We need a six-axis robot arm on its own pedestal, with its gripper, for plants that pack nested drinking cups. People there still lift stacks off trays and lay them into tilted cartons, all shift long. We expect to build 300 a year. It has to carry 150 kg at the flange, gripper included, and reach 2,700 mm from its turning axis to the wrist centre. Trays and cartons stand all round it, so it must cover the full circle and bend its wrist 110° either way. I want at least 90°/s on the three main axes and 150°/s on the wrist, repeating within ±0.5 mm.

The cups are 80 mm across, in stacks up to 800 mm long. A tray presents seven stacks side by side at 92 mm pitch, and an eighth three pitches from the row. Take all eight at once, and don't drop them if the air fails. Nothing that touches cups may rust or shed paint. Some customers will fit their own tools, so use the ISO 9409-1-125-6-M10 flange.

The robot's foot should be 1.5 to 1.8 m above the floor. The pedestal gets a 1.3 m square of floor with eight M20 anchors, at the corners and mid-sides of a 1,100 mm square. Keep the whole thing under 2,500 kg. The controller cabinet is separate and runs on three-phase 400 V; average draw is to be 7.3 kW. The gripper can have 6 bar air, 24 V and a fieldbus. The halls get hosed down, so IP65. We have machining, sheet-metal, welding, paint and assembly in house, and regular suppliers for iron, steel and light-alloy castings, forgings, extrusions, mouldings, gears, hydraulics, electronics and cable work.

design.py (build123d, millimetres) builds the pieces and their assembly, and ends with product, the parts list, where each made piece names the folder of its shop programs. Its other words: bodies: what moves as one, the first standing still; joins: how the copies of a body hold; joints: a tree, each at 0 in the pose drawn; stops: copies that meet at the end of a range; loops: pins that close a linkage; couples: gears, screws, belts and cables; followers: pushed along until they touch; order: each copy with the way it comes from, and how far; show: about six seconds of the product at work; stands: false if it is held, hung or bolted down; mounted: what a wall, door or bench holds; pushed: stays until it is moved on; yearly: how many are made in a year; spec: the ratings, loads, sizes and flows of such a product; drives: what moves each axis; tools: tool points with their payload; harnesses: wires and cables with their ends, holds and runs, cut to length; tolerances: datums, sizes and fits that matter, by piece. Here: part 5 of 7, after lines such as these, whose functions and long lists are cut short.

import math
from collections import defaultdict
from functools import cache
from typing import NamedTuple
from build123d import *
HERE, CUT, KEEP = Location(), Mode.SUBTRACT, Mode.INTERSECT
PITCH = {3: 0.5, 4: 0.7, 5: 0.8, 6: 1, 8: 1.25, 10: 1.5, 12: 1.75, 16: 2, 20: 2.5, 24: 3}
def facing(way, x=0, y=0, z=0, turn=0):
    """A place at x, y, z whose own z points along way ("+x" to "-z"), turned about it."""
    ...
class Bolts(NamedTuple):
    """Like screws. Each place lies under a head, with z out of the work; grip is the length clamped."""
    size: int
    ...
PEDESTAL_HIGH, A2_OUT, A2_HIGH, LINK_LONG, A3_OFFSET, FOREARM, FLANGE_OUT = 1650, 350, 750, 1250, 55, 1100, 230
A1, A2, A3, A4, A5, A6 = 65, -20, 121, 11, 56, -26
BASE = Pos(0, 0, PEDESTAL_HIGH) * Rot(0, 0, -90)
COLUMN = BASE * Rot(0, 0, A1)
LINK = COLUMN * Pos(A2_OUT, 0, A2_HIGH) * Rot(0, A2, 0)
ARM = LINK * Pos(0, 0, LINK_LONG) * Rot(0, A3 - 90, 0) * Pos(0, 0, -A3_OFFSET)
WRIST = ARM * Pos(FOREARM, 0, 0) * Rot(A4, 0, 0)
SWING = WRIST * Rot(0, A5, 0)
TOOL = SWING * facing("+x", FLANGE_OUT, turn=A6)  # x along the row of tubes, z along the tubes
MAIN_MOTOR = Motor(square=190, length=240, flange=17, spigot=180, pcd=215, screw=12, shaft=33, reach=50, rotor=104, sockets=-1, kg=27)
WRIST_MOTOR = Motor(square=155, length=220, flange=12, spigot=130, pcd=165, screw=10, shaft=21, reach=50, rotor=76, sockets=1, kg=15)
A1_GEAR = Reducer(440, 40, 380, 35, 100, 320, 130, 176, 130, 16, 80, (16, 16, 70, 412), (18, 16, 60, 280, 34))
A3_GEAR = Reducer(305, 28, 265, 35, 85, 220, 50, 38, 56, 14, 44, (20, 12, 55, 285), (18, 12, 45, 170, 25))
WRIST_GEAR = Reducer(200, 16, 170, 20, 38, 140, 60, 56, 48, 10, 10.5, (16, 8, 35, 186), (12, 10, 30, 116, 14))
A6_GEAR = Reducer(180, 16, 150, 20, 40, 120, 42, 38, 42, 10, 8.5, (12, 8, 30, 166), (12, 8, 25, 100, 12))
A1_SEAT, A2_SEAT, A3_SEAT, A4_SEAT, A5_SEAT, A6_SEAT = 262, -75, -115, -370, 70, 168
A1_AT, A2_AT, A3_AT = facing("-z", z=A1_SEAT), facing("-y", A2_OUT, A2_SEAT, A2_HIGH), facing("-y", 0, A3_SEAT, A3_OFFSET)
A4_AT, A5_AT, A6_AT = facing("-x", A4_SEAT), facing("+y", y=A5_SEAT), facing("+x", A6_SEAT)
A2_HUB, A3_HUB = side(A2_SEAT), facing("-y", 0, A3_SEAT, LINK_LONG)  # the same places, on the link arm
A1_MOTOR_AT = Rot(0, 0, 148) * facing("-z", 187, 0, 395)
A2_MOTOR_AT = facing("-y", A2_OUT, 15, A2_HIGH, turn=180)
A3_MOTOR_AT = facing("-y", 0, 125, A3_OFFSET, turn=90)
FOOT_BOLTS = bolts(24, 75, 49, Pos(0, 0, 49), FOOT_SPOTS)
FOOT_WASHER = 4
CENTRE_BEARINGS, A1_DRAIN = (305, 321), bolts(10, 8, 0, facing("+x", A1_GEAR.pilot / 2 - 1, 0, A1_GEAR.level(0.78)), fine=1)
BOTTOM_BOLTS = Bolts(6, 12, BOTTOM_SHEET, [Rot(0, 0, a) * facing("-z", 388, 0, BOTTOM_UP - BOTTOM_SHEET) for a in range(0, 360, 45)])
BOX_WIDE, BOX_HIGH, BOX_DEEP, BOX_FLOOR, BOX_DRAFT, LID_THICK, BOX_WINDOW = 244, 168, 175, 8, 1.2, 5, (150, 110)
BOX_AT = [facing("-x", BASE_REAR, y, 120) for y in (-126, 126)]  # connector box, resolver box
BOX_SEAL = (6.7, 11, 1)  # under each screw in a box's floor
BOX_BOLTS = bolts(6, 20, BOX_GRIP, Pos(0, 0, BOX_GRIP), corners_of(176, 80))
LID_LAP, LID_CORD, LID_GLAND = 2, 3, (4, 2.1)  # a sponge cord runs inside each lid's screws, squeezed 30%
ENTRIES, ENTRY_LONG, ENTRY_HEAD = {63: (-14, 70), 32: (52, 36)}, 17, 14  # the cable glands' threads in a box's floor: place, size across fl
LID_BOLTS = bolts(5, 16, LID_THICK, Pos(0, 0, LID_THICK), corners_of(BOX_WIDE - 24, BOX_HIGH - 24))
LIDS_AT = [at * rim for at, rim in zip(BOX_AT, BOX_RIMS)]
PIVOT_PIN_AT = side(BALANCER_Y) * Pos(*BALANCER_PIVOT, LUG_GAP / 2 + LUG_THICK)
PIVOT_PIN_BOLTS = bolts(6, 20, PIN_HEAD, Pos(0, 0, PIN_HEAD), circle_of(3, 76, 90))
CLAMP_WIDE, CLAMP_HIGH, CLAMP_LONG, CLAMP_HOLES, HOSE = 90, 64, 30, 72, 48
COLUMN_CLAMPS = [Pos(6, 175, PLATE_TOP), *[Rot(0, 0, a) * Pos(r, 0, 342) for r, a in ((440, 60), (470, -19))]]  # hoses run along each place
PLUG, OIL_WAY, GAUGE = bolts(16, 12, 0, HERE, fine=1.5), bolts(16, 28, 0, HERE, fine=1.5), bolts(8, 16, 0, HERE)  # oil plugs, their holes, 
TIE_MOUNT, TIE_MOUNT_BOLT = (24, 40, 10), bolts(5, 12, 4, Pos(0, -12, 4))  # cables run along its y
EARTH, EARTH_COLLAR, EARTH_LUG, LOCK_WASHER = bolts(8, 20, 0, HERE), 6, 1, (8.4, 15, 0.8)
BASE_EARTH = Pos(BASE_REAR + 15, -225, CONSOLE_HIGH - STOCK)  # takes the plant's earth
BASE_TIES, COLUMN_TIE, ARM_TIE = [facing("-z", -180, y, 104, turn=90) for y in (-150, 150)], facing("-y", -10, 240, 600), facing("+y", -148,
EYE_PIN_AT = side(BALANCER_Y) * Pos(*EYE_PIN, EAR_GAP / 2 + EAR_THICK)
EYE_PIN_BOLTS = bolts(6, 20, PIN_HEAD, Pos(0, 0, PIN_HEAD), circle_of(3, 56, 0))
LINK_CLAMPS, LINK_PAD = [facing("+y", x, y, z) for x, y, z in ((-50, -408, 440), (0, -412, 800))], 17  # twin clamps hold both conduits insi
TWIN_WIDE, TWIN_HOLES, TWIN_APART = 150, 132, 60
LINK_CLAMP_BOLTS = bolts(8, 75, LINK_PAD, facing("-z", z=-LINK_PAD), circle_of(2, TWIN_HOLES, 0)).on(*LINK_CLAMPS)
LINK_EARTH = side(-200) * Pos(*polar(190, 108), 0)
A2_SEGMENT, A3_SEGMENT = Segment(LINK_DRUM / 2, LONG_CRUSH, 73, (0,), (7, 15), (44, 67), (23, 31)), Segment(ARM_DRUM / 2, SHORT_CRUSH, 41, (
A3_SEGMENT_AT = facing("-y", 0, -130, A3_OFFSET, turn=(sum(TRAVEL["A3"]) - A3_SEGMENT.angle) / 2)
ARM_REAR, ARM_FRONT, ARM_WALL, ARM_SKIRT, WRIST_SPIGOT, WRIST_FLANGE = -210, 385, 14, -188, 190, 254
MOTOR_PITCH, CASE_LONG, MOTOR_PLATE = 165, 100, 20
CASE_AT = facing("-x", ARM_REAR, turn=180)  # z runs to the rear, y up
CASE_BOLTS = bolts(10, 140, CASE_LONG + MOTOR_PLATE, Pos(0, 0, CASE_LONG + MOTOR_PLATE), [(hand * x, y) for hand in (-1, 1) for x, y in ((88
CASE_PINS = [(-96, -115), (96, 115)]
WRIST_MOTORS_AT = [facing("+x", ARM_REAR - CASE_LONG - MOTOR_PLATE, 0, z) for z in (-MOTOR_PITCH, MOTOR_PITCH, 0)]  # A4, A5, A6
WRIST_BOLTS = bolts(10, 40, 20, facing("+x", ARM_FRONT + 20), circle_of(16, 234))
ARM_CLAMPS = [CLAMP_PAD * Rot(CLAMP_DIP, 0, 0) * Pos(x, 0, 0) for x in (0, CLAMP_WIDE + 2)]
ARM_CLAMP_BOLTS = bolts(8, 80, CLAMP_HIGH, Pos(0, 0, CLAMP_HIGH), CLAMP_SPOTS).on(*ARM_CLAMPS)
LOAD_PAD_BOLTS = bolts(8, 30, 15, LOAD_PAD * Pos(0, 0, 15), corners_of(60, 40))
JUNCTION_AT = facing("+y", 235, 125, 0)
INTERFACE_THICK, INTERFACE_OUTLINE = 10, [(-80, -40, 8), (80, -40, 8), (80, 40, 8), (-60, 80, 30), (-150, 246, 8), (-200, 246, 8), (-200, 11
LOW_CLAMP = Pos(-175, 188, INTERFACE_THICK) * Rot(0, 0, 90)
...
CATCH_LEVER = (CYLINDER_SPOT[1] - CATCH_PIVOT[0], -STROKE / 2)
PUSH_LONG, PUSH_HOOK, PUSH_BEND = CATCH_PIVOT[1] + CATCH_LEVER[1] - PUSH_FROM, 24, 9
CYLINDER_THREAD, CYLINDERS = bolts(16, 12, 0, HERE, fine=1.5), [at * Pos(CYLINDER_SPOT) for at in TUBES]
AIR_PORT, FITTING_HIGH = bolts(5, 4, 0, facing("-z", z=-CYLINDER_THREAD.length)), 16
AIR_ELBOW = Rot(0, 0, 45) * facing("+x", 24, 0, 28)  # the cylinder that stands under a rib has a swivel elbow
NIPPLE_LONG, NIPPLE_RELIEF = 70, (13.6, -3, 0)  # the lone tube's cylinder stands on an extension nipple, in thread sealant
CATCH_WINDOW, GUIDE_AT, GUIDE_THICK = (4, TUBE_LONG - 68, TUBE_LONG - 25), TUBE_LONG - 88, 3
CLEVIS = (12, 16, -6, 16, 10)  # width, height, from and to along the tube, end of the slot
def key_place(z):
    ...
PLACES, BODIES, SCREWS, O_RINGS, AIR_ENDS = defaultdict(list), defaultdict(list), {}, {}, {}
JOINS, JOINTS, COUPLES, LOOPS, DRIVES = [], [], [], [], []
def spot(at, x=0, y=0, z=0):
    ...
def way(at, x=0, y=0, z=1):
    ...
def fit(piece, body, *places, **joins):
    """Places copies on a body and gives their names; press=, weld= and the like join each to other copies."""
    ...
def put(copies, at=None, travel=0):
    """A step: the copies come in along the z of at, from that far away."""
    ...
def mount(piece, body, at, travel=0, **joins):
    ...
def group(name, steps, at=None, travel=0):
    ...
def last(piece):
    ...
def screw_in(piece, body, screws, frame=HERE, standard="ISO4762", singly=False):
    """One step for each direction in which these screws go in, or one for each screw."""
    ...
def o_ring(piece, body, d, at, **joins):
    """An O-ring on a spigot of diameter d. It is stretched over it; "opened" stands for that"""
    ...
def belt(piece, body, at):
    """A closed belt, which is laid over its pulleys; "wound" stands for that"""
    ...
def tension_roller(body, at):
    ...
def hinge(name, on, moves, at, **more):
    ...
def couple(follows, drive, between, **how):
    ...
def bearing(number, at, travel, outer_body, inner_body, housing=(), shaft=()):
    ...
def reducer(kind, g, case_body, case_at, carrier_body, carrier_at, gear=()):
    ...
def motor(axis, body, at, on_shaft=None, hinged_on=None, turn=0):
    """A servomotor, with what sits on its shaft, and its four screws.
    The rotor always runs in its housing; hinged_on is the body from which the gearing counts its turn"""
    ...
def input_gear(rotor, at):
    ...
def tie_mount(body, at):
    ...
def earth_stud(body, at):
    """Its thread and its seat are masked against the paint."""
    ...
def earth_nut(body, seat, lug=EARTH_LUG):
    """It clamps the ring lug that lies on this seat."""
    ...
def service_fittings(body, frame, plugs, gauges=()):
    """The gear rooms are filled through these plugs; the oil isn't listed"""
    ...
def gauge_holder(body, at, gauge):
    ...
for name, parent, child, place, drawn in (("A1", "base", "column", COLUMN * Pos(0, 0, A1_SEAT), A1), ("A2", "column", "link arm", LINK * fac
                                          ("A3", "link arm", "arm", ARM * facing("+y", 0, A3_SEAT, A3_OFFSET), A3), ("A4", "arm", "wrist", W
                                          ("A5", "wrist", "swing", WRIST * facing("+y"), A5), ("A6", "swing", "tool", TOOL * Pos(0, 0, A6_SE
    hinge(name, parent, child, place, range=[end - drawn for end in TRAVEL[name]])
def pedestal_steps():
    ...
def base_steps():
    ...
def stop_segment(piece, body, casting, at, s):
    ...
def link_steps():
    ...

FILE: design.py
def balancer_steps():
    across, head, eye = BALANCER * facing("+x"), BALANCER * Pos(0, 0, HEAD_FROM), BALANCER * facing("+x", z=BALANCER_LONG)
    rod, pivot, ear = BALANCER * Pos(0, 0, BALANCER_LONG - EYE_NECK - ROD_LONG), COLUMN * PIVOT_PIN_AT, LINK * EYE_PIN_AT
    steps = [mount("Pivot block", "balancer", BALANCER),
             *[bearing("22210", BALANCER * facing(out, hand * PIVOT_BLOCK / 2), -50, "balancer", "column", last("Pivot block")) for out, hand in (("+x", -1), ("-x", 1))],
             mount("Balancer barrel", "balancer", BALANCER * Pos(0, 0, BARREL_FROM), 30),
             o_ring("Barrel O-ring", "balancer", BARREL_OD, BALANCER * Pos(0, 0, BARREL_FROM + BARREL_RING_AT)),
             *group("piston", [mount("Piston rod", "balancer rod", rod), o_ring("Piston O-ring", "balancer rod", ROD_BUSH[0], rod * Pos(0, 0, ROD_RING_AT)), mount("Piston", "balancer rod", rod, -50),
                               {**mount("Piston seal", "balancer rod", rod * Pos(0, 0, PISTON_GROOVE[1])), "in_place": "opened"}], rod, 400),
             *screw_in("Tie rod", "balancer", TIE_BOLTS._replace(length=TIE_LONG), BALANCER * Pos(0, 0, TIE_LONG - TIE_BOLTS.length), "ROD"),
             *group("cylinder head", [mount("Cylinder head", "balancer", head), mount("Rod bush", "balancer", head * Pos(0, 0, HEAD_STEPS[1][1]), -60, press=last("Cylinder head")),
                                      {**mount("Rod seal", "balancer", head * facing("-z", z=ROD_GLAND[2])), "in_place": "opened"},  # it is folded, and opens in its groove
                                      mount("Rod wiper", "balancer", head * Pos(0, 0, HEAD_THICK - ROD_WIPER[2]), 20, press=last("Cylinder head")),
                                      *[step for piece, port in zip(("Gallery plug", "Bursting disc", "Fill coupling", "Pressure gauge"), GALLERIES + FILL_PORTS)
                                        for step in screw_in(piece, "balancer", GALLERY_PLUG.on(port), head, None)],
                                      put(fit("Accumulator seal", "balancer", *[head * facing("-z", x, y) for x, y in VESSEL_SPOTS]), head, -10),
                                      put(fit("Accumulator", "balancer", *[head * facing("-z", x, y, -VESSEL_SEAL[2]) for x, y in VESSEL_SPOTS]), head, -30)], head, 330),
             put(fit("Tie nut", "balancer", *[head * Pos(x, y, HEAD_THICK) for x, y in TIE_SPOTS]), head, 30),
             put(fit("Rod eye", "balancer rod", eye), rod, 50), bearing("5008", eye * Pos(0, 0, -BEARINGS["5008"][2] / 2), 60, "balancer rod", "link arm", last("Rod eye")),
             mount("Balancer hood", "balancer", BALANCER, -560), *screw_in("Hood screw", "balancer", HOOD_BOLTS, BALANCER, "ISO7380")]
    steps = [{"group": "counterbalance", "steps": steps}, {"put": ["@counterbalance"], "path": [way(BALANCER, z=-150), way(COLUMN, -300, 0, 400)]}]
    steps += [mount("Pivot pin", "column", pivot, PIVOT_PIN_LONG + 20), *screw_in("Pin screw, thread lock", "column", PIVOT_PIN_BOLTS, pivot),
              mount("Pivot spacer", "column", pivot * facing("-z", z=-PIVOT_SHOULDER - PIVOT_BLOCK), SPACER_LONG + 20),
              mount("Circlip 50", "column", pivot * facing("-z", z=-PIVOT_PIN_LONG), 10, snap=last("Pivot pin")),
              mount("Eye pin", "link arm", ear, EYE_PIN_LONG + 20), *screw_in("Pin screw, thread lock", "link arm", EYE_PIN_BOLTS, ear), *screw_in("Grease nipple", "link arm", NIPPLE, ear, None)]
    hinge("balancer swing", "column", "balancer", across)
    reach = HEAD_FROM + HEAD_STEPS[1][1] - PISTON_NOSE + ROD_LONG + EYE_NECK - BALANCER_LONG
    JOINTS.append({"name": "balancer stroke", "type": "slide", "on": "balancer", "moves": "balancer rod", "at": spot(head), "axis": way(head),
                   "range": [round(HEAD_FROM + HEAD_THICK + EYE_NECK - BALANCER_LONG, 1), round(reach, 1)]})
    LOOPS.append({"between": ["balancer rod", "link arm"], "at": spot(eye), "axis": way(eye)})
    return steps

def shaft_place(axis):
    return ARM * facing("+x", QUILLS[axis][2])


def joined_shaft(axis, body, at):
    return [mount(f"{axis} drive shaft", body, at), mount(f"{axis} shaft end", body, at, -QUILL_LAP - 10, press=last(f"{axis} drive shaft"))]


def a6_shaft(at):
    """It gets its steady, whose O-ring grips in the A5 shaft's bore; "press" stands for that grip"""
    shaft, centre = joined_shaft("A6", "A6 rotor", at), at * Pos(0, 0, QUILL_LONG["A6"] // 2)
    steady = group("steady", [mount("Shaft steady", "A5 shaft", centre), bearing("6704", centre, -20, "A5 shaft", "A6 rotor", last("Shaft steady")),
                              o_ring("Steady O-ring", "A5 shaft", QUILLS["A5"][1], centre * Pos(0, 0, STEADY_RING_AT), press=["Shaft steady-1", "A5 drive shaft-1"])], centre, 580)
    JOINS.append([*last("Bearing 6704 inner ring"), *last("A6 drive shaft"), "glue"])  # it slides along the ground bar, and is fixed with retaining compound
    return [*shaft, *steady]


def arm_steps():
    case = ARM * CASE_AT
    lay, front = case * Pos(0, -MOTOR_PITCH, 0), Pos(0, 0, FRONT_BELT_AT) * Rot(0, 0, 90)
    gears = [mount("Gear case", "arm", case)]
    for (y, number), piece, pulley, body, at in zip(CASE_BEARINGS, ("A4 lay shaft", "A4 hub"), ("Shaft pulley", "A4 pulley"), ("A4 rotor", "A4 shaft"), (lay, case)):
        d, _, wide = BEARINGS[number]
        gear = fit(piece, body, at)
        gears += [bearing(number, at * Pos(0, 0, WEB_FROM), -50, "arm", body, last("Gear case"), gear), put(gear, at, -120),
                  bearing(number, at * Pos(0, 0, WEB_TO - wide), 70, "arm", body, last("Gear case"), gear), mount(f"Circlip {d}", body, at * Pos(0, 0, WEB_TO), 60, snap=gear), mount(pulley, body, at * front, -40, press=gear)]
    gears += [belt("Case belt", "arm", case * front), *tension_roller("arm", case * CASE_ROLLERS[0])]
    hub = fit("Pulley hub", "A5 shaft", case * Rot(0, 0, -A4))
    gears += [*group("pulley hub", [put(hub), bearing("6810", case * Pos(0, 0, HUB_SPLINES["pulley hub"][0]), -30, "A4 shaft", "A5 shaft", last("A4 hub"), hub)], case, 50),
              mount("Shaft pulley", "A5 shaft", case * Pos(0, 0, CASE_BELT_AT) * Rot(0, 0, 90), 40, press=hub), bearing("6810", case * Pos(0, 0, CASE_LONG), 20, "arm", "A5 shaft", shaft=hub)]
    upper, rear = case * Pos(0, MOTOR_PITCH, 0), Pos(0, 0, CASE_BELT_AT) * Rot(0, 0, -90)
    shaft = fit("A5 motor shaft", "A5 rotor", upper)
    gears += [bearing("6908", upper * Pos(0, 0, WEB_TO - BEARINGS["6908"][2]), 70, "arm", "A5 rotor", last("Gear case"), shaft), put(shaft, upper, 100),
              bearing("6908", upper * Pos(0, 0, WEB_FROM), -50, "arm", "A5 rotor", last("Gear case"), shaft), mount("Circlip 40", "A5 rotor", upper * facing("-z", z=WEB_FROM), 40, snap=shaft), mount("Motor pulley", "A5 rotor", upper * rear, 40, press=shaft),
              belt("Case belt", "arm", case * rear), *tension_roller("arm", case * CASE_ROLLERS[1]),  # both belts are fitted and tensioned on the bench, in the open
              *[mount("Gear case O-ring", "arm", case * joint * Pos(0, 0, COVER_CORD / 2 - COVER_GLAND[1]), 20) for joint in (facing("-z"), Pos(0, 0, CASE_LONG))],
              *screw_in("Inspection plug", "arm", PLUG.on(*CASE_PORTS), case, None)]
    steps = [mount("Arm housing", "arm", ARM), mount("A3 shaft seal", "arm", ARM * A3_AT * Pos(0, 0, -58 - A3_SEAL[2]), 150, press=last("Arm housing")),
             *reducer("A3", A3_GEAR, "arm", ARM * A3_AT, "link arm", LINK * A3_HUB), *motor("A3", "arm", ARM * A3_MOTOR_AT, input_gear),
             put(fit("Case dowel", "arm", *[case * Pos(x, y, -12) for x, y in CASE_PINS], press=last("Arm housing")), case, 30), *group("gear case", gears, case, 40),
             put(fit("Case dowel", "arm", *[case * Pos(x, y, CASE_LONG - 12) for x, y in CASE_PINS], press=last("Gear case")), case, 30),
             mount("Motor plate", "arm", case, 40), *screw_in("Gear case screw", "arm", CASE_BOLTS, case),
             *motor("A4", "arm", ARM * WRIST_MOTORS_AT[0]), *motor("A5", "arm", ARM * WRIST_MOTORS_AT[1]), *motor("A6", "arm", ARM * WRIST_MOTORS_AT[2], hinged_on="wrist", turn=A4),
             *stop_segment("A3 stop segment", "arm", "Arm housing", ARM * A3_SEGMENT_AT, A3_SEGMENT),
             *service_fittings("arm", ARM, ARM_PLUGS), *tie_mount("arm", ARM * ARM_TIE)]
    hinge("A4 shaft", "wrist", "A4 shaft", ARM * facing("+x", ARM_REAR - WEB_FROM))  # it runs in the arm; its turn is counted from the wrist
    hinge("A5 shaft", "wrist", "A5 shaft", WRIST * facing("+x", QUILL_CARRIER_AT.position.X))
    couple("A3 rotor", "A3", ["A3 input gear-1", "A3 crank-1"], ratio=RATIOS["A3"], unit=True)
    couple("A4 shaft", "A4", ["A4 input gear-1", "Wrist crank-1"], ratio=-RATIOS["A4"], unit=True)
    couple("A4 rotor", "A4 shaft", ["Shaft pulley-1", "A4 pulley-1"], belt="Case belt-1")
    middle, inner, case = shaft_place("A5") * Rot(0, 0, A4), shaft_place("A6") * Rot(0, 0, A4), case * Rot(0, 0, -A4)
    return [*group("arm", steps, ARM * A3_AT, -100), *screw_in("A3 carrier screw", "link arm", A3_GEAR.carrier_bolts, LINK * A3_HUB),
            *group("A6 shaft", [*a6_shaft(inner), mount("Coupling sleeve", "A6 rotor", case, 40),
                                mount("Coupling pin", "A6 rotor", case * facing("+x", -13, 0, COUPLING_PIN), 40, press=last("A6 shaft end") + last("Coupling sleeve"))], inner, 760),
            *group("A5 shaft", joined_shaft("A5", "A5 shaft", middle), middle, 1200), mount("A4 drive shaft", "A4 shaft", shaft_place("A4"), 1200)]


def end_screw(body, at, end):
    """The washer and screw on the inner (0) or the outer (1) end of a cross shaft."""
    screw = at * SHAFT_BOLTS.places[end]
    return [mount("Shaft washer", body, screw * Pos(0, 0, -2), 30), *screw_in("Shaft screw, thread lock", body, SHAFT_BOLTS._replace(places=[screw]), standard="ISO7380")]


def cartridge(body, on, seat, at, inner, hinged_on=None, shim=True, lip=True, ring=True):
    """A bearing cartridge with its cross shaft, built aside and screwed to its seat. The shim sets a bevel pair's backlash; lip and ring keep the oil from the belt.

    The shaft always runs in the cartridge; hinged_on is the body from which the gearing counts its turn"""
    housing, shaft = fit("Bearing cartridge", on, seat), fit("Cross shaft", body, at)
    steps = [put(housing)]
    if lip:
        steps += [put(fit("Cartridge seal", on, seat * facing("-z", z=-7), press=housing), seat, 40)]
    steps += [bearing("6004", at * Pos(0, 0, -CARTRIDGE_LONG), -30, on, body, housing, shaft), put(shaft, at, 110), bearing("6004", at * Pos(0, 0, -6), 50, on, body, housing, shaft),
              put(fit("Key", body, *[at * key_place(z) for z in KEYS_AT], press=shaft), at * key_place(0), 20)]
    if ring:
        steps += [o_ring("Cartridge O-ring", on, CARTRIDGE_OD, seat * Pos(0, 0, CARTRIDGE_RING_AT))]
    if shim:
        steps.insert(-1 - ring, mount("Bevel shim", body, at * facing("-z", z=-CARTRIDGE_LONG), 30))
    if inner:
        steps += [put(fit(inner[0], body, at * inner[1]), at, -40), *end_screw(body, at, 0)]
    hinge(body, hinged_on or on, body, at * Pos(0, 0, -28))
    return [*group(body, steps, seat, 130), *screw_in("Cartridge screw, thread lock", on, CARTRIDGE_BOLTS, seat)]


def cheek_steps(hand, name, shafts):
    """The belt goes on together with its two pulleys, and is tensioned before the cover shuts."""
    cover, plane, front = WRIST * COVERS_AT[hand], Pos(0, 0, CHEEK_BELT_AT), WRIST * CARTRIDGES_AT[2 - hand]
    drive = [put([pulley for body, at in shafts.items() for pulley in fit("Cheek pulley", body, at * plane)]), belt("Cheek belt", "wrist", front * plane)]
    lid = [mount(f"{name} cheek cover", "wrist", cover), mount(f"{name} cover O-ring", "wrist", cover * Pos(0, 0, COVER_GLAND[1] - COVER_CORD / 2), -10)]
    return [*group(f"{name} belt", drive, cover, 50), *[step for body, at in shafts.items() for step in end_screw(body, at, 1)], *tension_roller("wrist", cover * CHEEK_ROLLER),
            *group(f"{name} cover", lid, cover, 40), *screw_in("Cover screw", "wrist", cover_bolts(hand), cover)]


def wrist_steps():
    apex, rear, cone = Pos(0, 0, -CARTRIDGE_SEAT), WRIST * QUILL_CARRIER_AT, WRIST * facing("-x", -BELT_SPAN)
    left_rear, left_front, right_rear, right_front = [WRIST * at for at in CARTRIDGES_AT]
    left = {"A5 lay shaft": left_rear * Rot(0, 0, 90), "A5 input shaft": left_front}
    right = {"A6 lay shaft": right_rear * Rot(0, 0, 90), "A6 cross shaft": SWING * CARTRIDGES_AT[3] * Rot(0, 0, -180 / BEVELS["A6"][1])}
    steps = [mount("Wrist body", "wrist", WRIST), *screw_in("A5 buffer", "wrist", A5_BUFFERS, WRIST, None), *cartridge("A5 lay shaft", "wrist", left_rear, left["A5 lay shaft"], None),
             {"put": fit("A5 bevel wheel", "A5 lay shaft", left["A5 lay shaft"] * apex), "path": [way(left_rear, z=-44), way(rear, z=220)]}, *end_screw("A5 lay shaft", left["A5 lay shaft"], 0)]
    carrier, hub, pinion = fit("Quill carrier", "wrist", rear), fit("Bevel hub", "A5 shaft", rear), fit("A6 bevel pinion", "A6 rotor", cone)
    steps += group("bevel input", [put(carrier), mount("Hub seal", "wrist", rear * facing("-z", z=-11), -40, press=carrier),
                                   *group("bevel hub", [put(hub), bearing("6911", rear * Pos(0, 0, -11), -60, "wrist", "A5 shaft", carrier, hub)], rear, 70),
                                   bearing("6911", rear * Pos(0, 0, -32), -30, "wrist", "A5 shaft", carrier, hub),
                                   mount("Nose seal", "wrist", rear * Pos(0, 0, 6), 20, press=carrier), mount("Shank seal", "A5 shaft", rear * facing("-z", z=-21), 40, press=hub),
                                   mount("A5 bevel pinion", "A5 shaft", cone, -30, press=hub),
                                   *group("A6 pinion", [put(pinion), *[bearing("6906", rear * Pos(0, 0, z), 40, "A5 shaft", "A6 rotor", hub, pinion) for z in (-46, -37)]], rear, -60)], rear, 140)
    steps += screw_in("Quill carrier screw, thread lock", "wrist", QUILL_CARRIER_BOLTS, rear)
    steps += cartridge("A6 lay shaft", "wrist", right_rear, right["A6 lay shaft"], ("A6 bevel wheel", apex))
    housing, fixed = ARM * facing("+x", ARM_FRONT), ARM * Pos(FOREARM, 0, 0) * A4_AT
    steps += reducer("Wrist", WRIST_GEAR, "wrist", WRIST * A4_AT, "arm", fixed, fit("A4 input seal", "arm", fixed * facing("-z", z=WRIST_GEAR.face)))
    shell, gear, seat = fit("Input housing", "arm", housing), fit("A4 input gear", "A4 shaft", fixed), housing * facing("-z", z=INPUT_SEAT)
    a4_input = [put(gear), bearing("6814", housing * Pos(0, 0, INPUT_SEAT), -60, "arm", "A4 shaft", shell, gear), mount("Circlip 70", "A4 shaft", seat, 40, snap=gear)]
    steps += group("input housing", [put(shell), *group("A4 input", a4_input, housing, 110), mount("Bearing spacer", "arm", housing * facing("-z", z=INPUT_FLOOR), -100)], housing, -100)
    steps += screw_in("A4 carrier screw", "arm", A4_CARRIER_BOLTS, fixed)
    nose, output = SWING * A6_CARTRIDGE_AT, TOOL * Pos(0, 0, A6_SEAT - FLANGE_OUT)
    flange = [mount("Tool flange", "tool", TOOL), mount("Flange pin", "tool", TOOL * Pos(*FLANGE_PIN, -10), 30, press=last("Tool flange"))]  # the pin is pressed in on the bench
    steps += group("swing housing", [
        mount("Swing housing", "swing", SWING), mount("Trunnion seal", "swing", SWING * TRUNNION_SEAL_AT * facing("-z"), -40, press=last("Swing housing")),
        bearing("6912", SWING * facing("+y", y=-SWING_HALF), -30, "swing", "wrist", last("Swing housing")),
        *cartridge("A6 input shaft", "swing", nose, nose, ("A6 bevel wheel", apex), lip=False, ring=False),
        mount("A6 input gear", "A6 input shaft", nose * Pos(0, 0, CARTRIDGE_FLANGE), 40), *end_screw("A6 input shaft", nose, 1),
        *reducer("A6", A6_GEAR, "swing", SWING * A6_AT, "tool", output), *group("tool flange", flange, TOOL, 30), *screw_in("A6 carrier screw", "tool", A6_GEAR.carrier_bolts, output),
        *reducer("Wrist", WRIST_GEAR, "swing", SWING * A5_AT, "wrist", WRIST * A5_AT), *service_fittings("swing", SWING, SWING_PLUGS)], WRIST * facing("+x"), 260)
    steps += cartridge("A5 input shaft", "wrist", left_front, left_front, ("A5 input gear", facing("-z", z=-CARTRIDGE_LONG)), "swing", shim=False)
    steps += screw_in("Wrist carrier screw", "wrist", WRIST_GEAR.carrier_bolts, WRIST * A5_AT)
    steps += cartridge("A6 cross shaft", "wrist", right_front, right["A6 cross shaft"], ("A6 bevel wheel", apex), "swing", ring=False)  # the trunnion seal keeps the oil from this seat
    steps += cheek_steps(1, "Left", left) + cheek_steps(-1, "Right", right)
    steps += [*gauge_holder("wrist", WRIST * A4_GAUGE, "Zero gauge"), mount("Long zero gauge", "wrist", WRIST * A5_GAUGE, 50), *gauge_holder("swing", SWING * A6_GAUGE, "Long zero gauge")]
    couple("A5 input shaft", "A5", ["A5 input gear-1", "Wrist crank-4"], ratio=-RATIOS["A5"], unit=True)
    couple("A5 lay shaft", "A5 input shaft", ["Cheek pulley-1", "Cheek pulley-2"], belt="Cheek belt-1")
    couple("A5 shaft", "A5 lay shaft", ["A5 bevel pinion-1", "A5 bevel wheel-1"], ratio=1)
    couple("A5 rotor", "A5 shaft", ["Motor pulley-1", "Shaft pulley-2"], belt="Case belt-2")
    couple("A6 input shaft", "A6", ["A6 input gear-1", "A6 crank-1"], ratio=RATIOS["A6"], unit=True)
    couple("A6 cross shaft", "A6 input shaft", ["A6 bevel wheel-3", "A6 bevel wheel-2"], ratio=-1)
    couple("A6 lay shaft", "A6 cross shaft", ["Cheek pulley-3", "Cheek pulley-4"], belt="Cheek belt-2")
    couple("A6 rotor", "A6 lay shaft", ["A6 bevel pinion-1", "A6 bevel wheel-1"], ratio=1)
    screws = zip(screw_in("Wrist screw", "arm", WRIST_BOLTS, ARM, singly=True), WRIST_BOLTS.places)
    return [*group("wrist", steps + service_fittings("wrist", WRIST, BODY_PLUGS), housing, 480),
            *[{"put": step["put"], "path": [way(ARM, step["travel"], 0, 0), way(ARM, 0, 2 * at.position.Y, 2 * at.position.Z)]} for step, at in screws]]


def set_screw(body, at):
    return screw_in("Set screw, thread lock", body, Bolts(8, 8, 0, [at]), standard="ISO4026")


def rail_block(body, at, travel):
    return [put(fit("Rail block", body, at), at * facing("+y"), travel), *set_screw(body, at * BLOCK_SET_SCREW)]


def clamp_steps():
    plate, top = ARM * JUNCTION_AT, Pos(0, 0, RAIL_BLOCK[3])
    steps = [{"put": fit("Twin hose clamp", "link arm", LINK * at), "path": [way(LINK, 0, 8, 0), way(LINK, 0, 0, along), way(LINK, 0, -200, 0)]} for at, along in zip(LINK_CLAMPS, (-330, 390))]
    steps += screw_in("Link clamp screw", "link arm", LINK_CLAMP_BOLTS, LINK)
    steps += [put(fit("Hose clamp", "arm", *[ARM * at for at in ARM_CLAMPS]), ARM * ARM_CLAMPS[0], 30), *screw_in("Arm clamp screw", "arm", ARM_CLAMP_BOLTS, ARM),
              mount("Interface plate", "arm", plate, 30), mount("Junction box", "arm", plate * Pos(0, 0, INTERFACE_THICK), 30), *screw_in("Junction screw", "arm", JUNCTION_BOLTS, plate),
              mount("Tool hose clamp", "arm", plate * LOW_CLAMP, 30), *screw_in("Holder screw", "arm", LOW_CLAMP_BOLTS, plate * LOW_CLAMP)]
    rail = [mount("Hose rail", "arm", ARM * RAIL_AT * facing("+x", RAIL_FROM)), *[step for at in RAIL_BLOCKS for step in rail_block("arm", ARM * at, RAIL_LONG)],
            mount("Rail foot", "arm", ARM, -30), *screw_in("Rail screw", "arm", BLOCK_FOOT_BOLTS.on(*RAIL_BLOCKS[:2]), ARM)]
    return steps + [*group("hose rail", rail, ARM, 40), *screw_in("Rail screw", "arm", LOAD_PAD_BOLTS, ARM),
                    mount("Sliding holder", "arm", ARM * RAIL_BLOCKS[2] * top, 30)]


def tube_steps(k, at, seat, lone):
    rod, catch, port = f"push rod {k}", f"catch {k}", at * Pos(CYLINDER_SPOT)
    line, pivot, hook = port * Pos(0, 0, lone * NIPPLE_LONG), at * facing("+x", 0, *CATCH_PIVOT), at * facing("+x", 0, CYLINDER_SPOT[1], PUSH_FROM + PUSH_LONG)
    block, tube = fit("Tube block", "tool", seat), fit("Cup tube", "tool", at, clamp=last("Tube block"))
    cylinder = fit("Air cylinder", "tool", line) + fit("Air piston", rod, line)
    nipple = [mount("Extension nipple", "tool", port, -30)] if lone else []
    under_rib = abs(abs(CYLINDERS[-k].position.X) - RIB_X) < RIB_THICK
    fitting, mouth = ("Air elbow", AIR_ELBOW) if under_rib else ("Air fitting", Pos(0, 0, FITTING_HIGH))
    inlet = screw_in(fitting, "tool", AIR_PORT, port, None)
    between_ribs = {"put": last(fitting), "path": [way(at, 0, 0, -8), way(at, 45, 0, 0), way(at, 0, -220, 0)]}
    before, after = ([], [between_ribs]) if under_rib else (inlet, [])  # an elbow doesn't pass the crosshead
    steps = [*group(f"cylinder {k}", [put(cylinder), *nipple, *before], at, 60), *after, put(block, at, 40), *screw_in("Block screw", "tool", BLOCK_BOLTS, seat),
             *group(f"tube {k}", [put(tube), mount("Rod guide", "tool", at * Pos(0, 0, GUIDE_AT), 100, weld=tube),  # TIG tacks
                                  put(fit("Clevis", "tool", at * Pos(0, *CATCH_PIVOT), weld=tube), at * facing("+y"), 20),
                                  mount("Mouth ring", "tool", at * Pos(0, 0, TUBE_LONG), 20, weld=tube)], at, 120),
             *screw_in("Pinch screw", "tool", PINCH_BOLT, seat), mount("Rod lock nut", rod, line * Pos(0, 0, PUSH_FROM + 12), 20),
             mount("Short push rod" if lone else "Push rod", rod, line * Pos(0, 0, PUSH_FROM), 930),
             {"put": fit("Catch", catch, pivot), "turn": {"at": spot(hook), "axis": way(hook), "angle": 100}, "from": way(hook), "travel": 20},
             mount("Catch rivet", "tool", pivot * Pos(0, 0, CLEVIS[0] / 2), 20)]
    AIR_ENDS[k] = {"copy": (last("Extension nipple") if lone else cylinder)[0], "by": "fitting", "at": port * AIR_PORT.places[0] * mouth, "drawn": last(fitting)[0]}
    JOINTS.append({"name": rod, "type": "slide", "on": "tool", "moves": rod, "at": spot(line, z=40), "axis": way(at), "range": [0, STROKE]})
    hinge(catch, "tool", catch, pivot)
    LOOPS.append({"between": [catch, rod], "type": "slot", "at": spot(hook), "axis": way(hook), "along": way(pivot, *Vector(CATCH_LEVER).normalized())})
    DRIVES.append({"joint": rod, "by": cylinder, "rated": 150, "peak": 165, "speed": 200})
    return steps


def bracket_pin(k, hub):
    return mount("Bracket pin", "swing", SWING * BRACKET_AT * BRACKET_PINS[k] * Pos(0, 0, -BRACKET_PIN[1] / 2), 90, press=last(hub) + last("Bracket rod"))


def collar_steps():
    collar = SWING * COLLAR_AT
    return [mount("Bracket collar", "swing", collar, 80, clamp=last("Swing housing")), *screw_in("Collar screw", "swing", COLLAR_BOLT, collar)]


def bracket_steps():
    """The rod is pinned into its socket and its cross block on the bench."""
    seat, rod, cross, upright, top = (SWING * at for at in (PAD_AT, BRACKET_AT, CROSS_AT, UPRIGHT_AT, END_CLAMP))
    bracket = [mount("Rod socket", "swing", seat), mount("Bracket rod", "swing", rod, 70), bracket_pin(0, "Rod socket"), mount("Cross block", "swing", cross, 70), bracket_pin(1, "Cross block")]
    return [mount("Torque arm", "swing", seat, 30), *screw_in("Torque arm screw, thread lock", "swing", TORQUE_BOLT, seat),
            *group("hose bracket", bracket, seat, 30), *screw_in("Rod socket screw", "swing", SOCKET_FOOT_BOLTS, seat),
            mount("Bracket upright", "swing", upright, 80), *set_screw("swing", cross * CROSS_SET_SCREW), mount("End clamp", "swing", top, 70), *set_screw("swing", top * END_SET_SCREW),
            put(fit("Hose protector", "arm", *[ARM * at for at in PROTECTORS]), ARM, 100)]

def gripper_steps():
    box, brushes = TOOL * VALVE_BOX_AT, SWING * STATOR_AT * BRUSH_AT
    floor, lid = box * Pos(0, 0, BOX_FLOOR), box * Pos(0, 0, VALVE_BOX[2])
    neck = fit("Feed-through rotor", "tool", TOOL) + fit("Feed-through stator", "swing", SWING * STATOR_AT)

    def dowels(spots, z, piece):
        return put(fit("Gripper dowel", "tool", *[TOOL * Pos(x, y, z - 12) for x, y in spots], press=last(piece)), TOOL, 20)
    steps = [mount("Gripper adapter", "tool", TOOL, 40), *screw_in("Flange screw", "tool", FLANGE_BOLTS, TOOL),
             dowels(NECK_PINS, SPACER_FROM, "Gripper adapter"), put(neck, TOOL, 40), dowels(NECK_PINS, SPACER_TO, "Feed-through rotor"),
             put(fit("Feed-through brush housing", "swing", SWING * STATOR_AT), brushes, 20), *screw_in("Brush housing screw", "swing", BRUSH_BOLTS, brushes),
             *group("gripper head", [mount("Head disc", "tool", TOOL), dowels(RIB_PINS, RIB_TOP, "Head disc"), put(fit("Rib", "tool", *[TOOL * at for at in RIBS]), TOOL, 30),
                                     *screw_in("Rib screw, thread lock", "tool", RIB_TOP_BOLTS.on(*RIBS), TOOL)], TOOL, 40),
             *screw_in("Neck screw", "tool", NECK_BOLTS, TOOL), put(fit("Web", "tool", TOOL), box, 30), *screw_in("Frame screw", "tool", RIB_WEB_BOLTS.on(*RIBS), TOOL),
             put(fit("Gusset", "tool", *[TOOL * at for at in GUSSETS]), box, -30), *screw_in("Frame screw", "tool", GUSSET_WEB_BOLTS.on(*GUSSETS), TOOL),
             *[step for at in [*WEB_TIES.values(), *[rib * RIB_TIE for rib in RIBS]] for step in tie_mount("tool", TOOL * at)],
             mount("Crosshead", "tool", TOOL, 30), *screw_in("Rib screw, thread lock", "tool", RIB_FOOT_BOLTS.on(*RIBS), TOOL),
             *screw_in("Frame screw", "tool", GUSSET_FOOT_BOLTS.on(*GUSSETS), TOOL), *screw_in("Frame screw", "tool", WEB_FOOT_BOLTS, TOOL),
             dowels(CARRIER_PINS, CROSSHEAD_TO, "Crosshead"), mount("Bank carrier", "tool", TOOL, 30), *screw_in("Rib screw, thread lock", "tool", CARRIER_BOLTS, TOOL),
             put(fit("Carrier brace", "tool", TOOL * BRACE_AT), box, 60), *[step for screw in (BRACE_WEB_BOLT, BRACE_FOOT_BOLT) for step in screw_in("Brace screw", "tool", screw, TOOL * BRACE_AT)],
             put(fit("Carrier end plate", "tool", TOOL), TOOL, 40), *screw_in("Frame screw", "tool", END_PLATE_BOLTS, TOOL),
             mount("Valve box", "tool", box, 30), *box_screws("tool", VALVE_BOX_BOLTS, box), *screw_in("Box vent", "tool", VENT.on(*VENTS), box, None),
             *group("valve terminal", [mount("Valve terminal", "tool", floor), mount("Terminal O-ring", "tool", floor * Pos(0, 0, COVER_GLAND[1] - COVER_CORD / 2), -15)], box, 110),
             *screw_in("Terminal screw", "tool", TERMINAL_BOLTS, box),
             *group("valve box lid", [mount("Valve box lid", "tool", lid), lid_seal("Valve lid seal", "tool", lid)], box, 30), *screw_in("Lid screw", "tool", VALVE_LID_BOLTS, box)]
    for k, (at, seat) in enumerate(zip(TUBES[::-1], BLOCKS[::-1]), 1):
        steps += tube_steps(k, TOOL * at, TOOL * seat, lone=k > len(BANK))
    return steps


def box_screws(body, screws, at):
    return [put(fit("Box screw seal", body, *[at * head * Pos(0, 0, -BOX_SEAL[2]) for head in screws.places]), at, 180), *screw_in("Box screw", body, screws, at)]


def lid_seal(piece, body, lid):
    return mount(piece, body, lid * Pos(0, 0, LID_GLAND[1] - LID_CORD / 2), -10)


def base_box(box, at, *entries):
    """The glands go in on the bench, with their caps inside the box."""
    steps = [mount(box, "base", at)]
    for piece in entries:
        d = BUNDLES[piece][0]
        steps += [mount(piece, "base", at * Pos(ENTRIES[d][0], 0, BOX_FLOOR) * Rot(0, 0, 30), BOX_DEEP + 20), mount(f"Gland nut {d}", "base", at * facing("-z", ENTRIES[d][0], turn=30), 30)]
    return [*group(box.lower(), steps, at, 40), *box_screws("base", BOX_BOLTS, at)]


def box_steps():
    (power, data), (power_lid, data_lid) = [BASE * at for at in BOX_AT], [BASE * at for at in LIDS_AT]
    collar, earth, plug = Pos(0, 0, EARTH_COLLAR), power * BOX_EARTH.places[0], data_lid * DATA_SOCKET
    return [*base_box("Connector box", power, "Motor cable gland", "Tool line gland"),
            mount("Earth stud seal", "base", earth * Pos(0, 0, -EARTH_SEAL[2]), 180), *earth_stud("base", earth),
            mount("Motor socket", "base", power * MOTOR_SOCKET, 40), *screw_in("Socket screw", "base", SOCKET_BOLTS, power * MOTOR_SOCKET),
            mount("Signal socket", "base", power * TOOL_SOCKET, 40), mount("Air union", "base", power * AIR_UNION, 40),
            *base_box("Base box", data, "Blind plug", "Resolver cable gland"), mount("Box breather", "base", data * BREATHER_AT, 20),
            *earth_nut("base", earth * collar), *earth_nut("link arm", LINK * LINK_EARTH * collar), *earth_nut("base", BASE * BASE_EARTH * collar, 0),
            *group("connector lid", [mount("Connector lid", "base", power_lid), lid_seal("Base lid seal", "base", power_lid)], power, 45),
            *group("resolver lid", [mount("Resolver lid", "base", data_lid), lid_seal("Base lid seal", "base", data_lid), mount("Data socket", "base", plug, 40), *screw_in("Socket screw", "base", SOCKET_BOLTS, plug),
                                    put(fit("Standoff", "base", *[data_lid * facing("-z", x + BOARD_SHIFT, y) for x, y in BOARD_HOLES], press=last("Resolver lid")), data, -20),
                                    mount("Resolver board", "base", BASE * BOARD_AT, 30), *screw_in("Board screw", "base", BOARD_BOLTS, BASE * BOARD_AT)], data, 45),
            *screw_in("Lid screw", "base", LID_BOLTS.on(*LIDS_AT), BASE),
            mount("Bottom cover", "base", BASE, -40), *screw_in("Bottom cover screw", "base", BOTTOM_BOLTS, BASE, "ISO7380")]


def robot_steps():
    """The robot is built and wired on a stand that leaves its underside open. With the bottom cover on, it stands on any flat floor, and is hoisted onto the pedestal."""
    steps = group("robot", base_steps() + link_steps() + arm_steps() + wrist_steps() + balancer_steps() + clamp_steps() + box_steps(), BASE, 40)
    steps += [mount("Foot washer", "base", BASE * at * Pos(0, 0, -FOOT_WASHER), 80) for at in FOOT_BOLTS.places] + screw_in("Foot bolt", "base", FOOT_BOLTS, BASE, "ISO4017", singly=True)
    plug = BASE * LIDS_AT[1] * DATA_SOCKET
    return steps + group("data plug", [mount("Data plug", "base", plug), mount("Data plug gland", "base", plug * PLUG_GLAND, 30)], plug, 50) + screw_in("Plug screw", "base", PLUG_BOLTS, plug)


ORDER = pedestal_steps() + robot_steps() + collar_steps() + gripper_steps() + bracket_steps()


# ================================================================ wiring
# The controller stands in its own cabinet, with the fuses, stop button and contactors; its cables end at the sockets on the base.
#   600 V link, 3 x 400 V out: amplifiers A1 to A3, 13 A over the cycle (19 A at stall, 48 A peak) -> motor socket -> 4 x 4 + 2 x 1 screened -> M23 plug of each main motor
#                              amplifiers A4 to A6, 6 A over the cycle (9 A at stall, 23 A peak) -> motor socket -> 4 x 1.5 + 2 x 1 screened -> M23 plug of each wrist motor
#   24 V brake output, 6 A: one pair in each motor cable, 1 A a brake; PE runs with it; of the socket's two PE terminals one serves the stud in the base frame, the other the link arm's
#   The motors' bare flanges earth the column and the arm
#   24 V, 0.5 A and RS-422: data socket -> resolver board J7; J1 to J6 -> four screened pairs (4 V excitation, sine, cosine, winding temperature) -> M23 plug of each resolver
#   24 V, 1 A and fieldbus: tool socket -> junction box on the arm -> tool hose -> rotary feed-through -> valve terminal, eight valves of 1 W
#   6 bar air: union on the base -> junction box -> tool hose -> rotary feed-through -> valve terminal -> 4 mm hose to each tube's cylinder
MOTOR_CORES = {"U": "black", "V": "brown", "W": "grey", "PE": "green-yellow", "BRAKE+": "red 1 mm2", "BRAKE-": "blue 1 mm2"}
MOTORS_AT = [COLUMN * A1_MOTOR_AT, COLUMN * A2_MOTOR_AT, ARM * A3_MOTOR_AT, *[ARM * at for at in WRIST_MOTORS_AT]]
POWER_BOX, DATA_PORT = BASE * BOX_AT[0], BASE * LIDS_AT[1] * DATA_SOCKET
TERMINAL = TOOL * VALVE_BOX_AT
WIRED_AFTER = f"Box screw-{len(BOX_AT) * len(BOX_BOLTS.places)}"


def end(copy, by, at, **more):
    return {"on": copy, "by": by, "at": spot(at), "out": way(at), "row": way(at, 1, 0, 0), **more}


def clamped(piece, at, high):
    """The hold of the clamp that stands at this place."""
    number = 1 + min(range(len(PLACES[piece])), key=lambda k: (PLACES[piece][k].position - at.position).length)
    return {"by": f"{piece}-{number}", "at": spot(at, z=high / 2), "along": way(at, 0, 1, 0)}


def entry(piece):
    """The hold of a cable gland, which is tightened from inside its box."""
    return {"by": f"{piece}-1", "at": spot(PLACES[piece][0]), "along": way(PLACES[piece][0])}


def tied(at, bundle):
    hold = clamped("Tie mount", at, 2 * TIE_MOUNT[2] + bundle)
    return {"tie": hold.pop("by"), **hold}


def through(frame, *points):
    return [spot(frame, *point) for point in points]


def conduit_holds(level, hand, arm_clamp):
    column = {name: clamped("Hose clamp", COLUMN * at * Pos(0, 0, level * CLAMP_HIGH), CLAMP_HIGH) for name, at in zip(("window", "left", "front"), COLUMN_CLAMPS)}
    link = {name: clamped("Twin hose clamp", LINK * at * Pos(hand * TWIN_APART / 2, 0, 0), CLAMP_HIGH) for name, at in zip(("shoulder", "elbow"), LINK_CLAMPS)}
    return column | link | {"arm": clamped("Hose clamp", ARM * arm_clamp, CLAMP_HIGH)}


def round_column(level):
    z = 374 + level * CLAMP_HIGH
    return ["window", 415, *through(COLUMN, (10, 285, z + 20), (85, 400, z + 8)), "left", 635, *through(COLUMN, (375, 245, z), (455, 55, z)), "front"]


def a1_loop(hand, wide, z):
    """The slack for A1: a bow that lies on the bottom cover, and rises in one sweep into the sleeve."""
    return through(BASE, (0, hand * (wide - 40), z + 15), (170, hand * wide, z), (170 + wide / 2, hand * wide / 2, z), (170, hand * 10, z), (50, hand * 10, z + 45))


def junction_end(port, by):
    return end("Junction box-1", by, ARM * JUNCTION_AT * Pos(0, 0, INTERFACE_THICK) * JUNCTION_PORTS[port])


def resolver_nets(n):
    """A resolver plug's pins; each pair lies across its two rows, and the fifth takes the screen's drain wire."""
    return "EXC", f"SIN{n}_P", f"COS{n}_P", f"TEMP{n}", "GND", "GND", f"SIN{n}_N", f"COS{n}_N", "GND"


def motor_harness():
    ends = {"X30": end("Connector box-1", "heavy-duty", POWER_BOX * MOTOR_SOCKET * facing("-z", z=-14), drawn="Motor socket-1", amps=40),
            "frame": end("Earth stud-3", "ring M8", POWER_BOX * BOX_EARTH.places[0] * facing("-x", z=EARTH_COLLAR), row=way(POWER_BOX)),
            "link": end("Earth stud-2", "ring M8", LINK * LINK_EARTH * facing("+y", z=EARTH_COLLAR), row=way(LINK * LINK_EARTH))}
    cables = []
    for n, at in enumerate(MOTORS_AT, 1):
        housing, m, mm2, d, amps = (("Main motor housing-1", "A2 motor housing-1", "Main motor housing-2")[n - 1], MAIN_MOTOR, 4, 13, 13) if n <= 3 else (f"Wrist motor housing-{n - 3}", WRIST_MOTOR, 1.5, 10, 6)
        ends |= {f"XM{n}": end(housing, "M23", at * m.socket(0), keyed="power insert, marked with its axis"), f"XP{n}": end(housing, "M23", at * m.socket(1), keyed="signal insert, marked with its axis"),
                 f"J{n}": {"board": "Resolver board-1", "ref": f"J{n}", "keyed": "marked with its axis"}}
        resolver = zip(resolver_nets(n), ("white", "green", "grey", "blue", "black", "brown", "yellow", "pink", "red"))
        cables += [{"kind": f"6x{mm2} screened robot cable 1000 V", "d": d, "from": "X30", "to": f"XM{n}",
                    "cores": [[net if net == "PE" else f"A{n} {net}", str(6 * n - 6 + pin), str(pin), colour, (amps, amps, amps, 0, 1, 1)[pin - 1]] for pin, (net, colour) in enumerate(MOTOR_CORES.items(), 1)]},
                   {"kind": "9x0.14 screened twisted-pair robot cable", "d": 6, "from": f"J{n}", "to": f"XP{n}", "cores": [[net, str(pin), str(pin), colour, 0.02] for pin, (net, colour) in enumerate(resolver, 1)]}]
    holds = {"base": tied(BASE * BASE_TIES[0], 36), "column": tied(COLUMN * COLUMN_TIE, 22), "rear": tied(ARM * ARM_TIE, 24),
             "mouth": {"at": spot(COLUMN, 6, 40, 436), "along": way(COLUMN, 0, 0.85, 0.5)},  # the conduit stands out of its first clamp, and carries the bundle round its bend
             "fan": entry("Resolver cable gland"), "entry": entry("Motor cable gland"), **conduit_holds(1, 1, ARM_CLAMPS[0])}
    runs = [["X30", 230, spot(POWER_BOX, -20, 58, 70), "frame"], ["shoulder", 350, "link"],
            {"via": ["X30", 160, "entry"], "cover": "ties"}, {"via": ["entry", 300, "base"], "cover": "ties"},
            *[[f"J{n}", 270, "fan"] for n in range(1, 7)], {"via": ["fan", 480, spot(BASE, -330, 20, 140), "base"], "cover": "ties"},
            {"via": ["base", 1485, *a1_loop(-1, 210, 50), *through(COLUMN, (-25, 5, 200), (-25, 5, 400), (-40, 90, 500)), "column"], "cover": "braid"},
            ["column", 460, spot(COLUMN, -130, 190, 780), "XM1"], ["column", 475, spot(COLUMN, -130, 170, 800), "XP1"],
            ["column", 585, *through(COLUMN, (10, 250, 790), (130, 390, 790)), "XM2"], ["column", 590, *through(COLUMN, (10, 250, 780), (130, 380, 750)), "XP2"],
            {"via": ["base", 1560, *a1_loop(-1, 280, 35), *through(COLUMN, (8, -22, 200), (8, -22, 370)), "mouth"], "cover": "braid"}, {"via": ["mouth", 140, "window"], "cover": "conduit 36"},
            {"via": [*round_column(1), 1110, *through(COLUMN, (370, -290, 450), (215, -380, 505), (168, -385, 640), (265, -368, 810), (262, -360, 950)), "shoulder", 366, "elbow", 1120,
                     *through(LINK, (30, -345, 990), (35, -385, 1125), (55, -440, 1215), (140, -450, 1250), (235, -370, 1200), (305, -210, 1170)), "arm"], "cover": "conduit 36"},
            ["arm", 735, *through(ARM, (130, 250, 215), (100, 490, 175)), "XM3"], ["arm", 790, *through(ARM, (140, 250, 225), (90, 510, 185)), "XP3"],
            {"via": ["arm", 490, *through(ARM, (150, 70, 225), (40, 160, 205)), "rear"], "cover": "ties"},
            *[["rear", long, plug] for plug, long in (("XM4", 530), ("XP4", 470), ("XM5", 290), ("XP5", 265), ("XM6", 355), ("XP6", 330))]]
    return {"name": "Motor cables", "after": WIRED_AFTER, "ends": ends, "holds": holds, "runs": runs, "cables": cables,
            "wires": [["PE", f"X30.{pin}", f"{stud}.1", "4 mm2 green-yellow"] for pin, stud in ((37, "frame"), (38, "link"))]}


def data_harness():
    nets = zip(("RX_P", "RX_N", "+24V", "GND", "TX_N", "TX_P", "+24V", "GND"), ("white", "brown", "red", "blue", "green", "yellow", "pink", "grey"))
    return {"name": "Data lead", "after": f"Board screw-{len(BOARD_HOLES)}", "runs": [{"via": ["X31", 85, "J7"], "cover": "twisted"}],
            "ends": {"X31": end("Data socket-1", "lead", DATA_PORT * facing("-z", z=-14), pitch=1.5), "J7": {"board": "Resolver board-1", "ref": "J7"}},
            "wires": [[net, f"X31.{pin}", f"J7.{pin}", f"AWG24 {colour}", 0.25] for pin, (net, colour) in enumerate(nets, 1)]}


def data_cable():
    """It drops behind the pedestal, and runs on along the floor to the controller."""
    tip = DATA_PORT * PLUG_GLAND * Pos(0, 0, GLAND_LONG)
    floor = facing("+y", tip.position.X, tip.position.Y + 200, DATA_CABLE)
    return {"name": "Data cable", "ends": {"plug": end("Data plug-1", "heavy-duty", tip, drawn="Data plug gland-1"), "controller": {"by": "open", "at": spot(floor), "out": way(floor, z=-1)}},
            "runs": [["plug", 1750, "controller"]], "cables": [{"kind": "8x0.25 screened twisted-pair cable", "d": DATA_CABLE, "from": "plug", "to": "controller", "amps": 0.5}]}


LINE_ENDS = {"cable": "M12 4", "air": "fitting"}
TOOL_LINES = [{"kind": "4x0.5 screened twisted-pair robot cable, violet", "d": 7, "from": "cable in", "to": "cable out",
               "cores": [["+24V", "1", "1", "brown", 1], ["BUS A", "2", "2", "green", 0.05], ["0V", "3", "3", "blue", 1], ["BUS B", "4", "4", "red", 0.05]]},
              {"kind": "PU hose 12x8, blue", "d": 12, "from": "air in", "to": "air out"}]


def supply_harness():
    ends = {"cable in": end("Signal socket-1", "solder", POWER_BOX * TOOL_SOCKET * facing("-z", z=-12), pitch=2.5), "air in": end("Air union-1", "fitting", POWER_BOX * AIR_UNION * facing("-z", z=-12)),
            "cable out": junction_end("cable in", "M12 4"), "air out": junction_end("air in", "fitting")}
    runs = [*[[line, 255, "entry"] for line in ("cable in", "air in")], ["entry", 390, spot(BASE, -320, 40, 80), "base"],
            {"via": ["base", 1520, *a1_loop(1, 260, 30), *through(COLUMN, (12, 22, 200), (10, 18, 330), (6, 90, 402)), "window"], "cover": "braid"},
            {"via": [*round_column(0), 1170, *through(COLUMN, (400, -300, 372), (285, -420, 400), (172, -440, 510), (140, -432, 660), (178, -422, 820), (175, -392, 950)), "shoulder", 366, "elbow", 1320,
                     *through(LINK, (-30, -365, 960), (-25, -415, 1070), (0, -500, 1150), (55, -548, 1230), (165, -520, 1270), (290, -405, 1190), (385, -200, 1125)), "arm"], "cover": "conduit 36"},
            ["arm", 320, spot(ARM, 235, 110, 225), "cable out"], ["arm", 320, spot(ARM, 250, 120, 215), "air out"]]
    return {"name": "Tool supply", "after": WIRED_AFTER, "ends": ends, "runs": runs, "cables": TOOL_LINES,
            "holds": {"entry": entry("Tool line gland"), "base": tied(BASE * BASE_TIES[1], 18), **conduit_holds(0, -1, ARM_CLAMPS[1])}}


def tool_hose():
    """It slides in its holder. The loop behind the arm stores the metre of hose that A4 and A5 draw out, and springs back."""
    ends = {"cable in": junction_end("cable out", "M12 4"), "air in": junction_end("air out", "fitting"),
            **{f"{kind} out": end("Feed-through stator-1", by, SWING * STATOR_AT * STATOR_PORTS[kind]) for kind, by in LINE_ENDS.items()}}
    runs = [["cable in", 480, *through(ARM, (245, 195, -240), (215, 200, -305), (160, 190, -230)), "arm"],
            ["air in", 830, *through(ARM, (350, 172, -75), (500, 160, -100), (555, 215, -110), (480, 262, -115), (220, 200, -205)), "arm"],
            {"via": ["arm", HOSE_LONG, *through(ARM, *HOSE_LOOP), spot(ARM * RAIL_BLOCKS[2], z=RAIL_BLOCK[3] + HOLDER_BALL), *through(ARM, *HOSE_FRONT), "wrist"], "cover": "conduit 44"},
            *[["wrist", long, *through(SWING, (200, 405, 20), (275, y, -110), (280, y - 110, -165)), line] for line, long, y in (("cable out", 720, 350), ("air out", 800, 370))]]
    ball = SWING * END_CLAMP * END_SWIVEL
    return {"name": "Tool hose", "ends": ends, "runs": runs, "cables": TOOL_LINES,
            "holds": {"arm": clamped("Tool hose clamp", ARM * JUNCTION_AT * LOW_CLAMP, BIG_CLAMP_HIGH), "wrist": {"by": "End clamp-1", "at": spot(ball), "along": way(ball)}}}


def gripper_lines():
    ends = {**{f"{kind} in": end("Feed-through rotor-1", by, TOOL * ROTOR_PORTS[kind]) for kind, by in LINE_ENDS.items()},
            "cable out": end("Valve terminal-1", "M12 4", TERMINAL * facing("-z", VALVE_SOCKET)), "air out": end("Valve terminal-1", "fitting", TERMINAL * facing("-z", VALVE_INLET))}
    runs = [["cable in", 420, *through(TOOL, (-240, -160, 110), (-255, -165, 190)), "left"], ["air in", 370, *through(TOOL, (-180, -185, 115), (-205, -160, 200)), "left"], ["left", 2 * RIB_X, "right"],
            ["right", 225, "cable out"], ["right", 240, "air out"]]
    return {"name": "Gripper lines", "ends": ends, "runs": runs, "cables": TOOL_LINES, "holds": {name: tied(TOOL * rib * RIB_TIE, 19) for name, rib in zip(("left", "right"), RIBS)}}


def air_lines(name, lines):
    """Each line: its number, then lengths and the ties on the web in turn."""
    ends, holds, runs = {}, {}, []
    for k, *route in lines:
        x = CYLINDERS[-k].position.X
        ends |= {f"valve {k}": end("Valve terminal-1", "fitting", TERMINAL * facing("-z", VALVE_PORTS[-k])), f"cylinder {k}": end(**AIR_ENDS[k])}
        holds |= {f"tie {tie}": tied(TOOL * WEB_TIES[tie], 8) for tie in route[1::2]}
        stops = [f"valve {k}", *[f"tie {tie}" for tie in route[1::2]], f"cylinder {k}"]
        legs = [list(leg) for leg in zip(stops, route[::2], stops[1:])]
        if abs(x) > RIB_X:
            legs[0].insert(2, spot(TOOL, math.copysign(RIB_X, x), -20 - abs(x) / 20, 245))  # through the rib's window
        runs += [leg for leg in legs if leg not in runs]
    return {"name": name, "ends": ends, "holds": holds, "runs": runs,
            "cables": [{"kind": "PU hose 4x2.5, blue", "d": 4, "from": f"valve {k}", "to": f"cylinder {k}"} for k, *_ in lines]}


HOSE_LONG = 3470
HOSE_LOOP = [(-160, 245, -222), (-465, 412, -150), (-670, 570, 40), (-620, 550, 300), (-310, 508, 368), (0, 456, 362)]
HOSE_FRONT = [(480, 410, 380), (720, 415, 360), (940, 440, 325), (1130, 430, 248)]
AIR_LINES = {"Right air lines": [(1, 235, 170, 192, 360, 75), (2, 235, 170, 170), (3, 240, 170, 80)], "Air line 4": [(4, 220)], "Air line 5": [(5, 130)], "Air line 6": [(6, 130)],
             "Left air lines": [(7, 185, -130, 60), (8, 200, -130, 192, -320, 135)]}
HARNESSES = [motor_harness(), data_harness(), supply_harness(), tool_hose(), data_cable(), gripper_lines(), *[air_lines(*bundle) for bundle in AIR_LINES.items()]]

# ================================================================ parts list
ORANGE, BLACK, GREY = "#e2540f paint", "black paint", "light grey paint"
IRON, CAST_ALU, ALU, MILD, TEMPERED, STAINLESS = "ductile iron", "aluminium A356", "aluminium 6061-T6", "mild steel S235", "alloy steel 42CrMo4", "stainless steel 304"


def made(material, finish, **more):
    return {"material": material, "finish": finish, **more}


def bought(name, grams, finish="steel", material="steel", **more):
    return {"bought": name, "grams": round(grams, 1), "finish": finish, "material": material, **more}


def thread(male, d, z0, z1, at=HERE, pitch=None):
    return {"male": male, "d": d, "pitch": pitch or PITCH[d], "from": spot(at, z=z0), "to": spot(at, z=z1)}


def threads_for(screws):
    return [thread(False, screws.size, -screws.grip, -screws.grip - screws.thread, at, screws.fine) for at in screws.places]


def stud(screws):
    return [thread(True, screws.size, 0, -screws.length, pitch=screws.fine)]


def seal(name, d, od, wide):
    return bought(f"{name} {d} x {od} x {wide}, FKM", (od * od - d * d) * wide * 0.0015, "black rubber", "rubber FKM")


def motor_parts(kind, m, name):
    shares = {"housing": (0.2, BLACK, "aluminium"), "stator": (0.38, "copper", "steel"), "rotor": (0.28, "steel", "steel"), "brake": (0.1, "blackened steel", "steel"),
              "resolver": (0.01, "brass", "steel"), "cap": (0.03, BLACK, "aluminium")}
    parts = {f"{kind} {part}": bought(name, 1000 * m.kg * share, finish, material) for part, (share, finish, material) in shares.items()}
    if m is MAIN_MOTOR:
        parts[f"{kind} rotor"]["threads"] = threads_for(GEAR_BOLT)
    return parts


def reducer_parts(kind, g):
    shares = {"pin ring": (0.26, "blackened steel"), "carrier": (0.43, "steel"), "main bearing": (0.035, "ground steel"), "lobed disc": (0.09, "ground steel"), "crank": (0.018, "blackened steel")}
    parts = {f"{kind} {part}": bought(REDUCERS[kind], 1000 * g.kg * share, finish) for part, (share, finish) in shares.items()}
    parts[f"{kind} carrier"]["threads"] = threads_for(g.carrier_bolts)
    if g is A1_GEAR:
        parts["A1 pin ring"]["threads"] = threads_for(A1_DRAIN)
    return parts | {f"{kind} {part}": bought(REDUCERS[kind], share * g.hub, "black rubber", "rubber FKM") for part, share in (("O-ring", 0.04), ("output seal", 0.6))}


REDUCERS = {"A1": "hollow cycloidal reducer with centre gear, 3100 N m, 185:1, main bearings for 20 kN m", "A2": "cycloidal reducer, 5500 N m, 235:1, main bearings for 14 kN m",
            "A3": "cycloidal reducer, 3700 N m, 219:1, main bearings for 7 kN m", "Wrist": "hollow cycloidal reducer, 1000 N m, 111:1, main bearings for 2.7 kN m",
            "A6": "cycloidal reducer, 600 N m, 81:1, main bearings for 2 kN m"}
FEED_THROUGH = "rotary feed-through for robot flanges, endless, one air way of 10 bar and four slip rings of 60 V 2 A, for 3 kN m"
PANEL = [thread(True, PANEL_THREAD[0], 0, -12, pitch=PANEL_THREAD[1])]
PIECES = {
    "Floor plate": made(MILD, GREY),
    "Pedestal wall": made(MILD, GREY),
    "Pedestal top": made(MILD, GREY),
    "Base frame": made(IRON, ORANGE),
    "Left surround": made("steel DC01", BLACK),
    "Right surround": made("steel DC01", BLACK),
    "Base box": made(CAST_ALU, BLACK),
    "Connector lid": made(ALU, BLACK),
    "Resolver lid": made(ALU, BLACK),
    "Resolver board": made("FR4", "green plastic"),
    "Cable sleeve": made("steel C45", "steel"),
    "Rotating column": made(IRON, ORANGE),
    "Stop pin": made(TEMPERED, "blackened steel"),
    "Zero post": made("steel C45", "blackened steel"),
    "Track cover": made("structural steel S355", "blackened steel"),
    "Stop slider": made(TEMPERED, "blackened steel"),
    "Link arm": made(IRON, ORANGE),
    "A2 stop segment": made(ALU, BLACK),
    "A3 stop segment": made(ALU, BLACK),
    "Pivot block": made("steel C45", "blackened steel", threads=threads_for(TIE_BOLTS)),
    "Balancer barrel": made("structural steel S355", "blackened steel"),
    "Cylinder head": made("steel C45", "blackened steel"),
    "Piston rod": made(TEMPERED, "chrome", threads=[thread(True, 24, -6, -ROD_THREAD), thread(True, 24, ROD_LONG + 6, ROD_LONG + ROD_THREAD)]),
    "Piston": made("cast iron", "steel", threads=[thread(False, 24, 0, -PISTON_LONG)]),
    "Rod eye": made("steel C45", "blackened steel", threads=threads_for(EYE_THREAD)),
    "Pivot pin": made(TEMPERED, "blackened steel"),
    "Eye pin": made(TEMPERED, "blackened steel"),
    "Pivot spacer": made("steel C45", "blackened steel"),
    "Balancer hood": made("HDPE", "black plastic"),
    "Arm housing": made(CAST_ALU, ORANGE),
    "Gear case": made(CAST_ALU, ORANGE),
    "Motor plate": made(ALU, ORANGE),
    "A4 lay shaft": made(TEMPERED, "steel"),
    "A5 motor shaft": made(TEMPERED, "steel"),
    "A4 hub": made(TEMPERED, "steel"),
    "Pulley hub": made(TEMPERED, "steel"),
    "Coupling sleeve": made(TEMPERED, "steel"),
    "A4 drive shaft": made(TEMPERED, "steel"),
    "A5 drive shaft": made(TEMPERED, "steel"),
    "Bearing spacer": made(MILD, "steel"),
    "A6 drive shaft": made(TEMPERED, "steel"),
    "A1 stop pin": made(TEMPERED, "blackened steel"),
    "Shaft steady": made("steel C45", "steel"),
    "Input housing": made(CAST_ALU, ORANGE),
    "Wrist body": made(CAST_ALU, ORANGE),
    "Left cheek cover": made(CAST_ALU, ORANGE),
    "Right cheek cover": made(CAST_ALU, ORANGE),
    "Quill carrier": made("steel C45", "steel"),
    "Bevel hub": made(TEMPERED, "steel"),

    "Bearing cartridge": made("steel C45", "steel"),
    "Cross shaft": made(TEMPERED, "steel"),
    "Swing housing": made(IRON, ORANGE),
    "Tool flange": made(TEMPERED, "steel"),
    "Gauge holder": made("steel C45", ORANGE),
    "Rail foot": made(ALU, "aluminium"),
    "Interface plate": made(ALU, "aluminium"),
    "Hose rail": made(STAINLESS, "stainless steel"),
    "Rail block": made(ALU, "aluminium"),
    "Bracket rod": made("steel C45", "blackened steel"),
    "Cross block": made(ALU, "aluminium"),
    "Bracket upright": made(MILD, "blackened steel"),
    "Gripper adapter": made(ALU, "aluminium"),
    "Bracket collar": made(ALU, "aluminium"),
    "Head disc": made(ALU, "aluminium"),
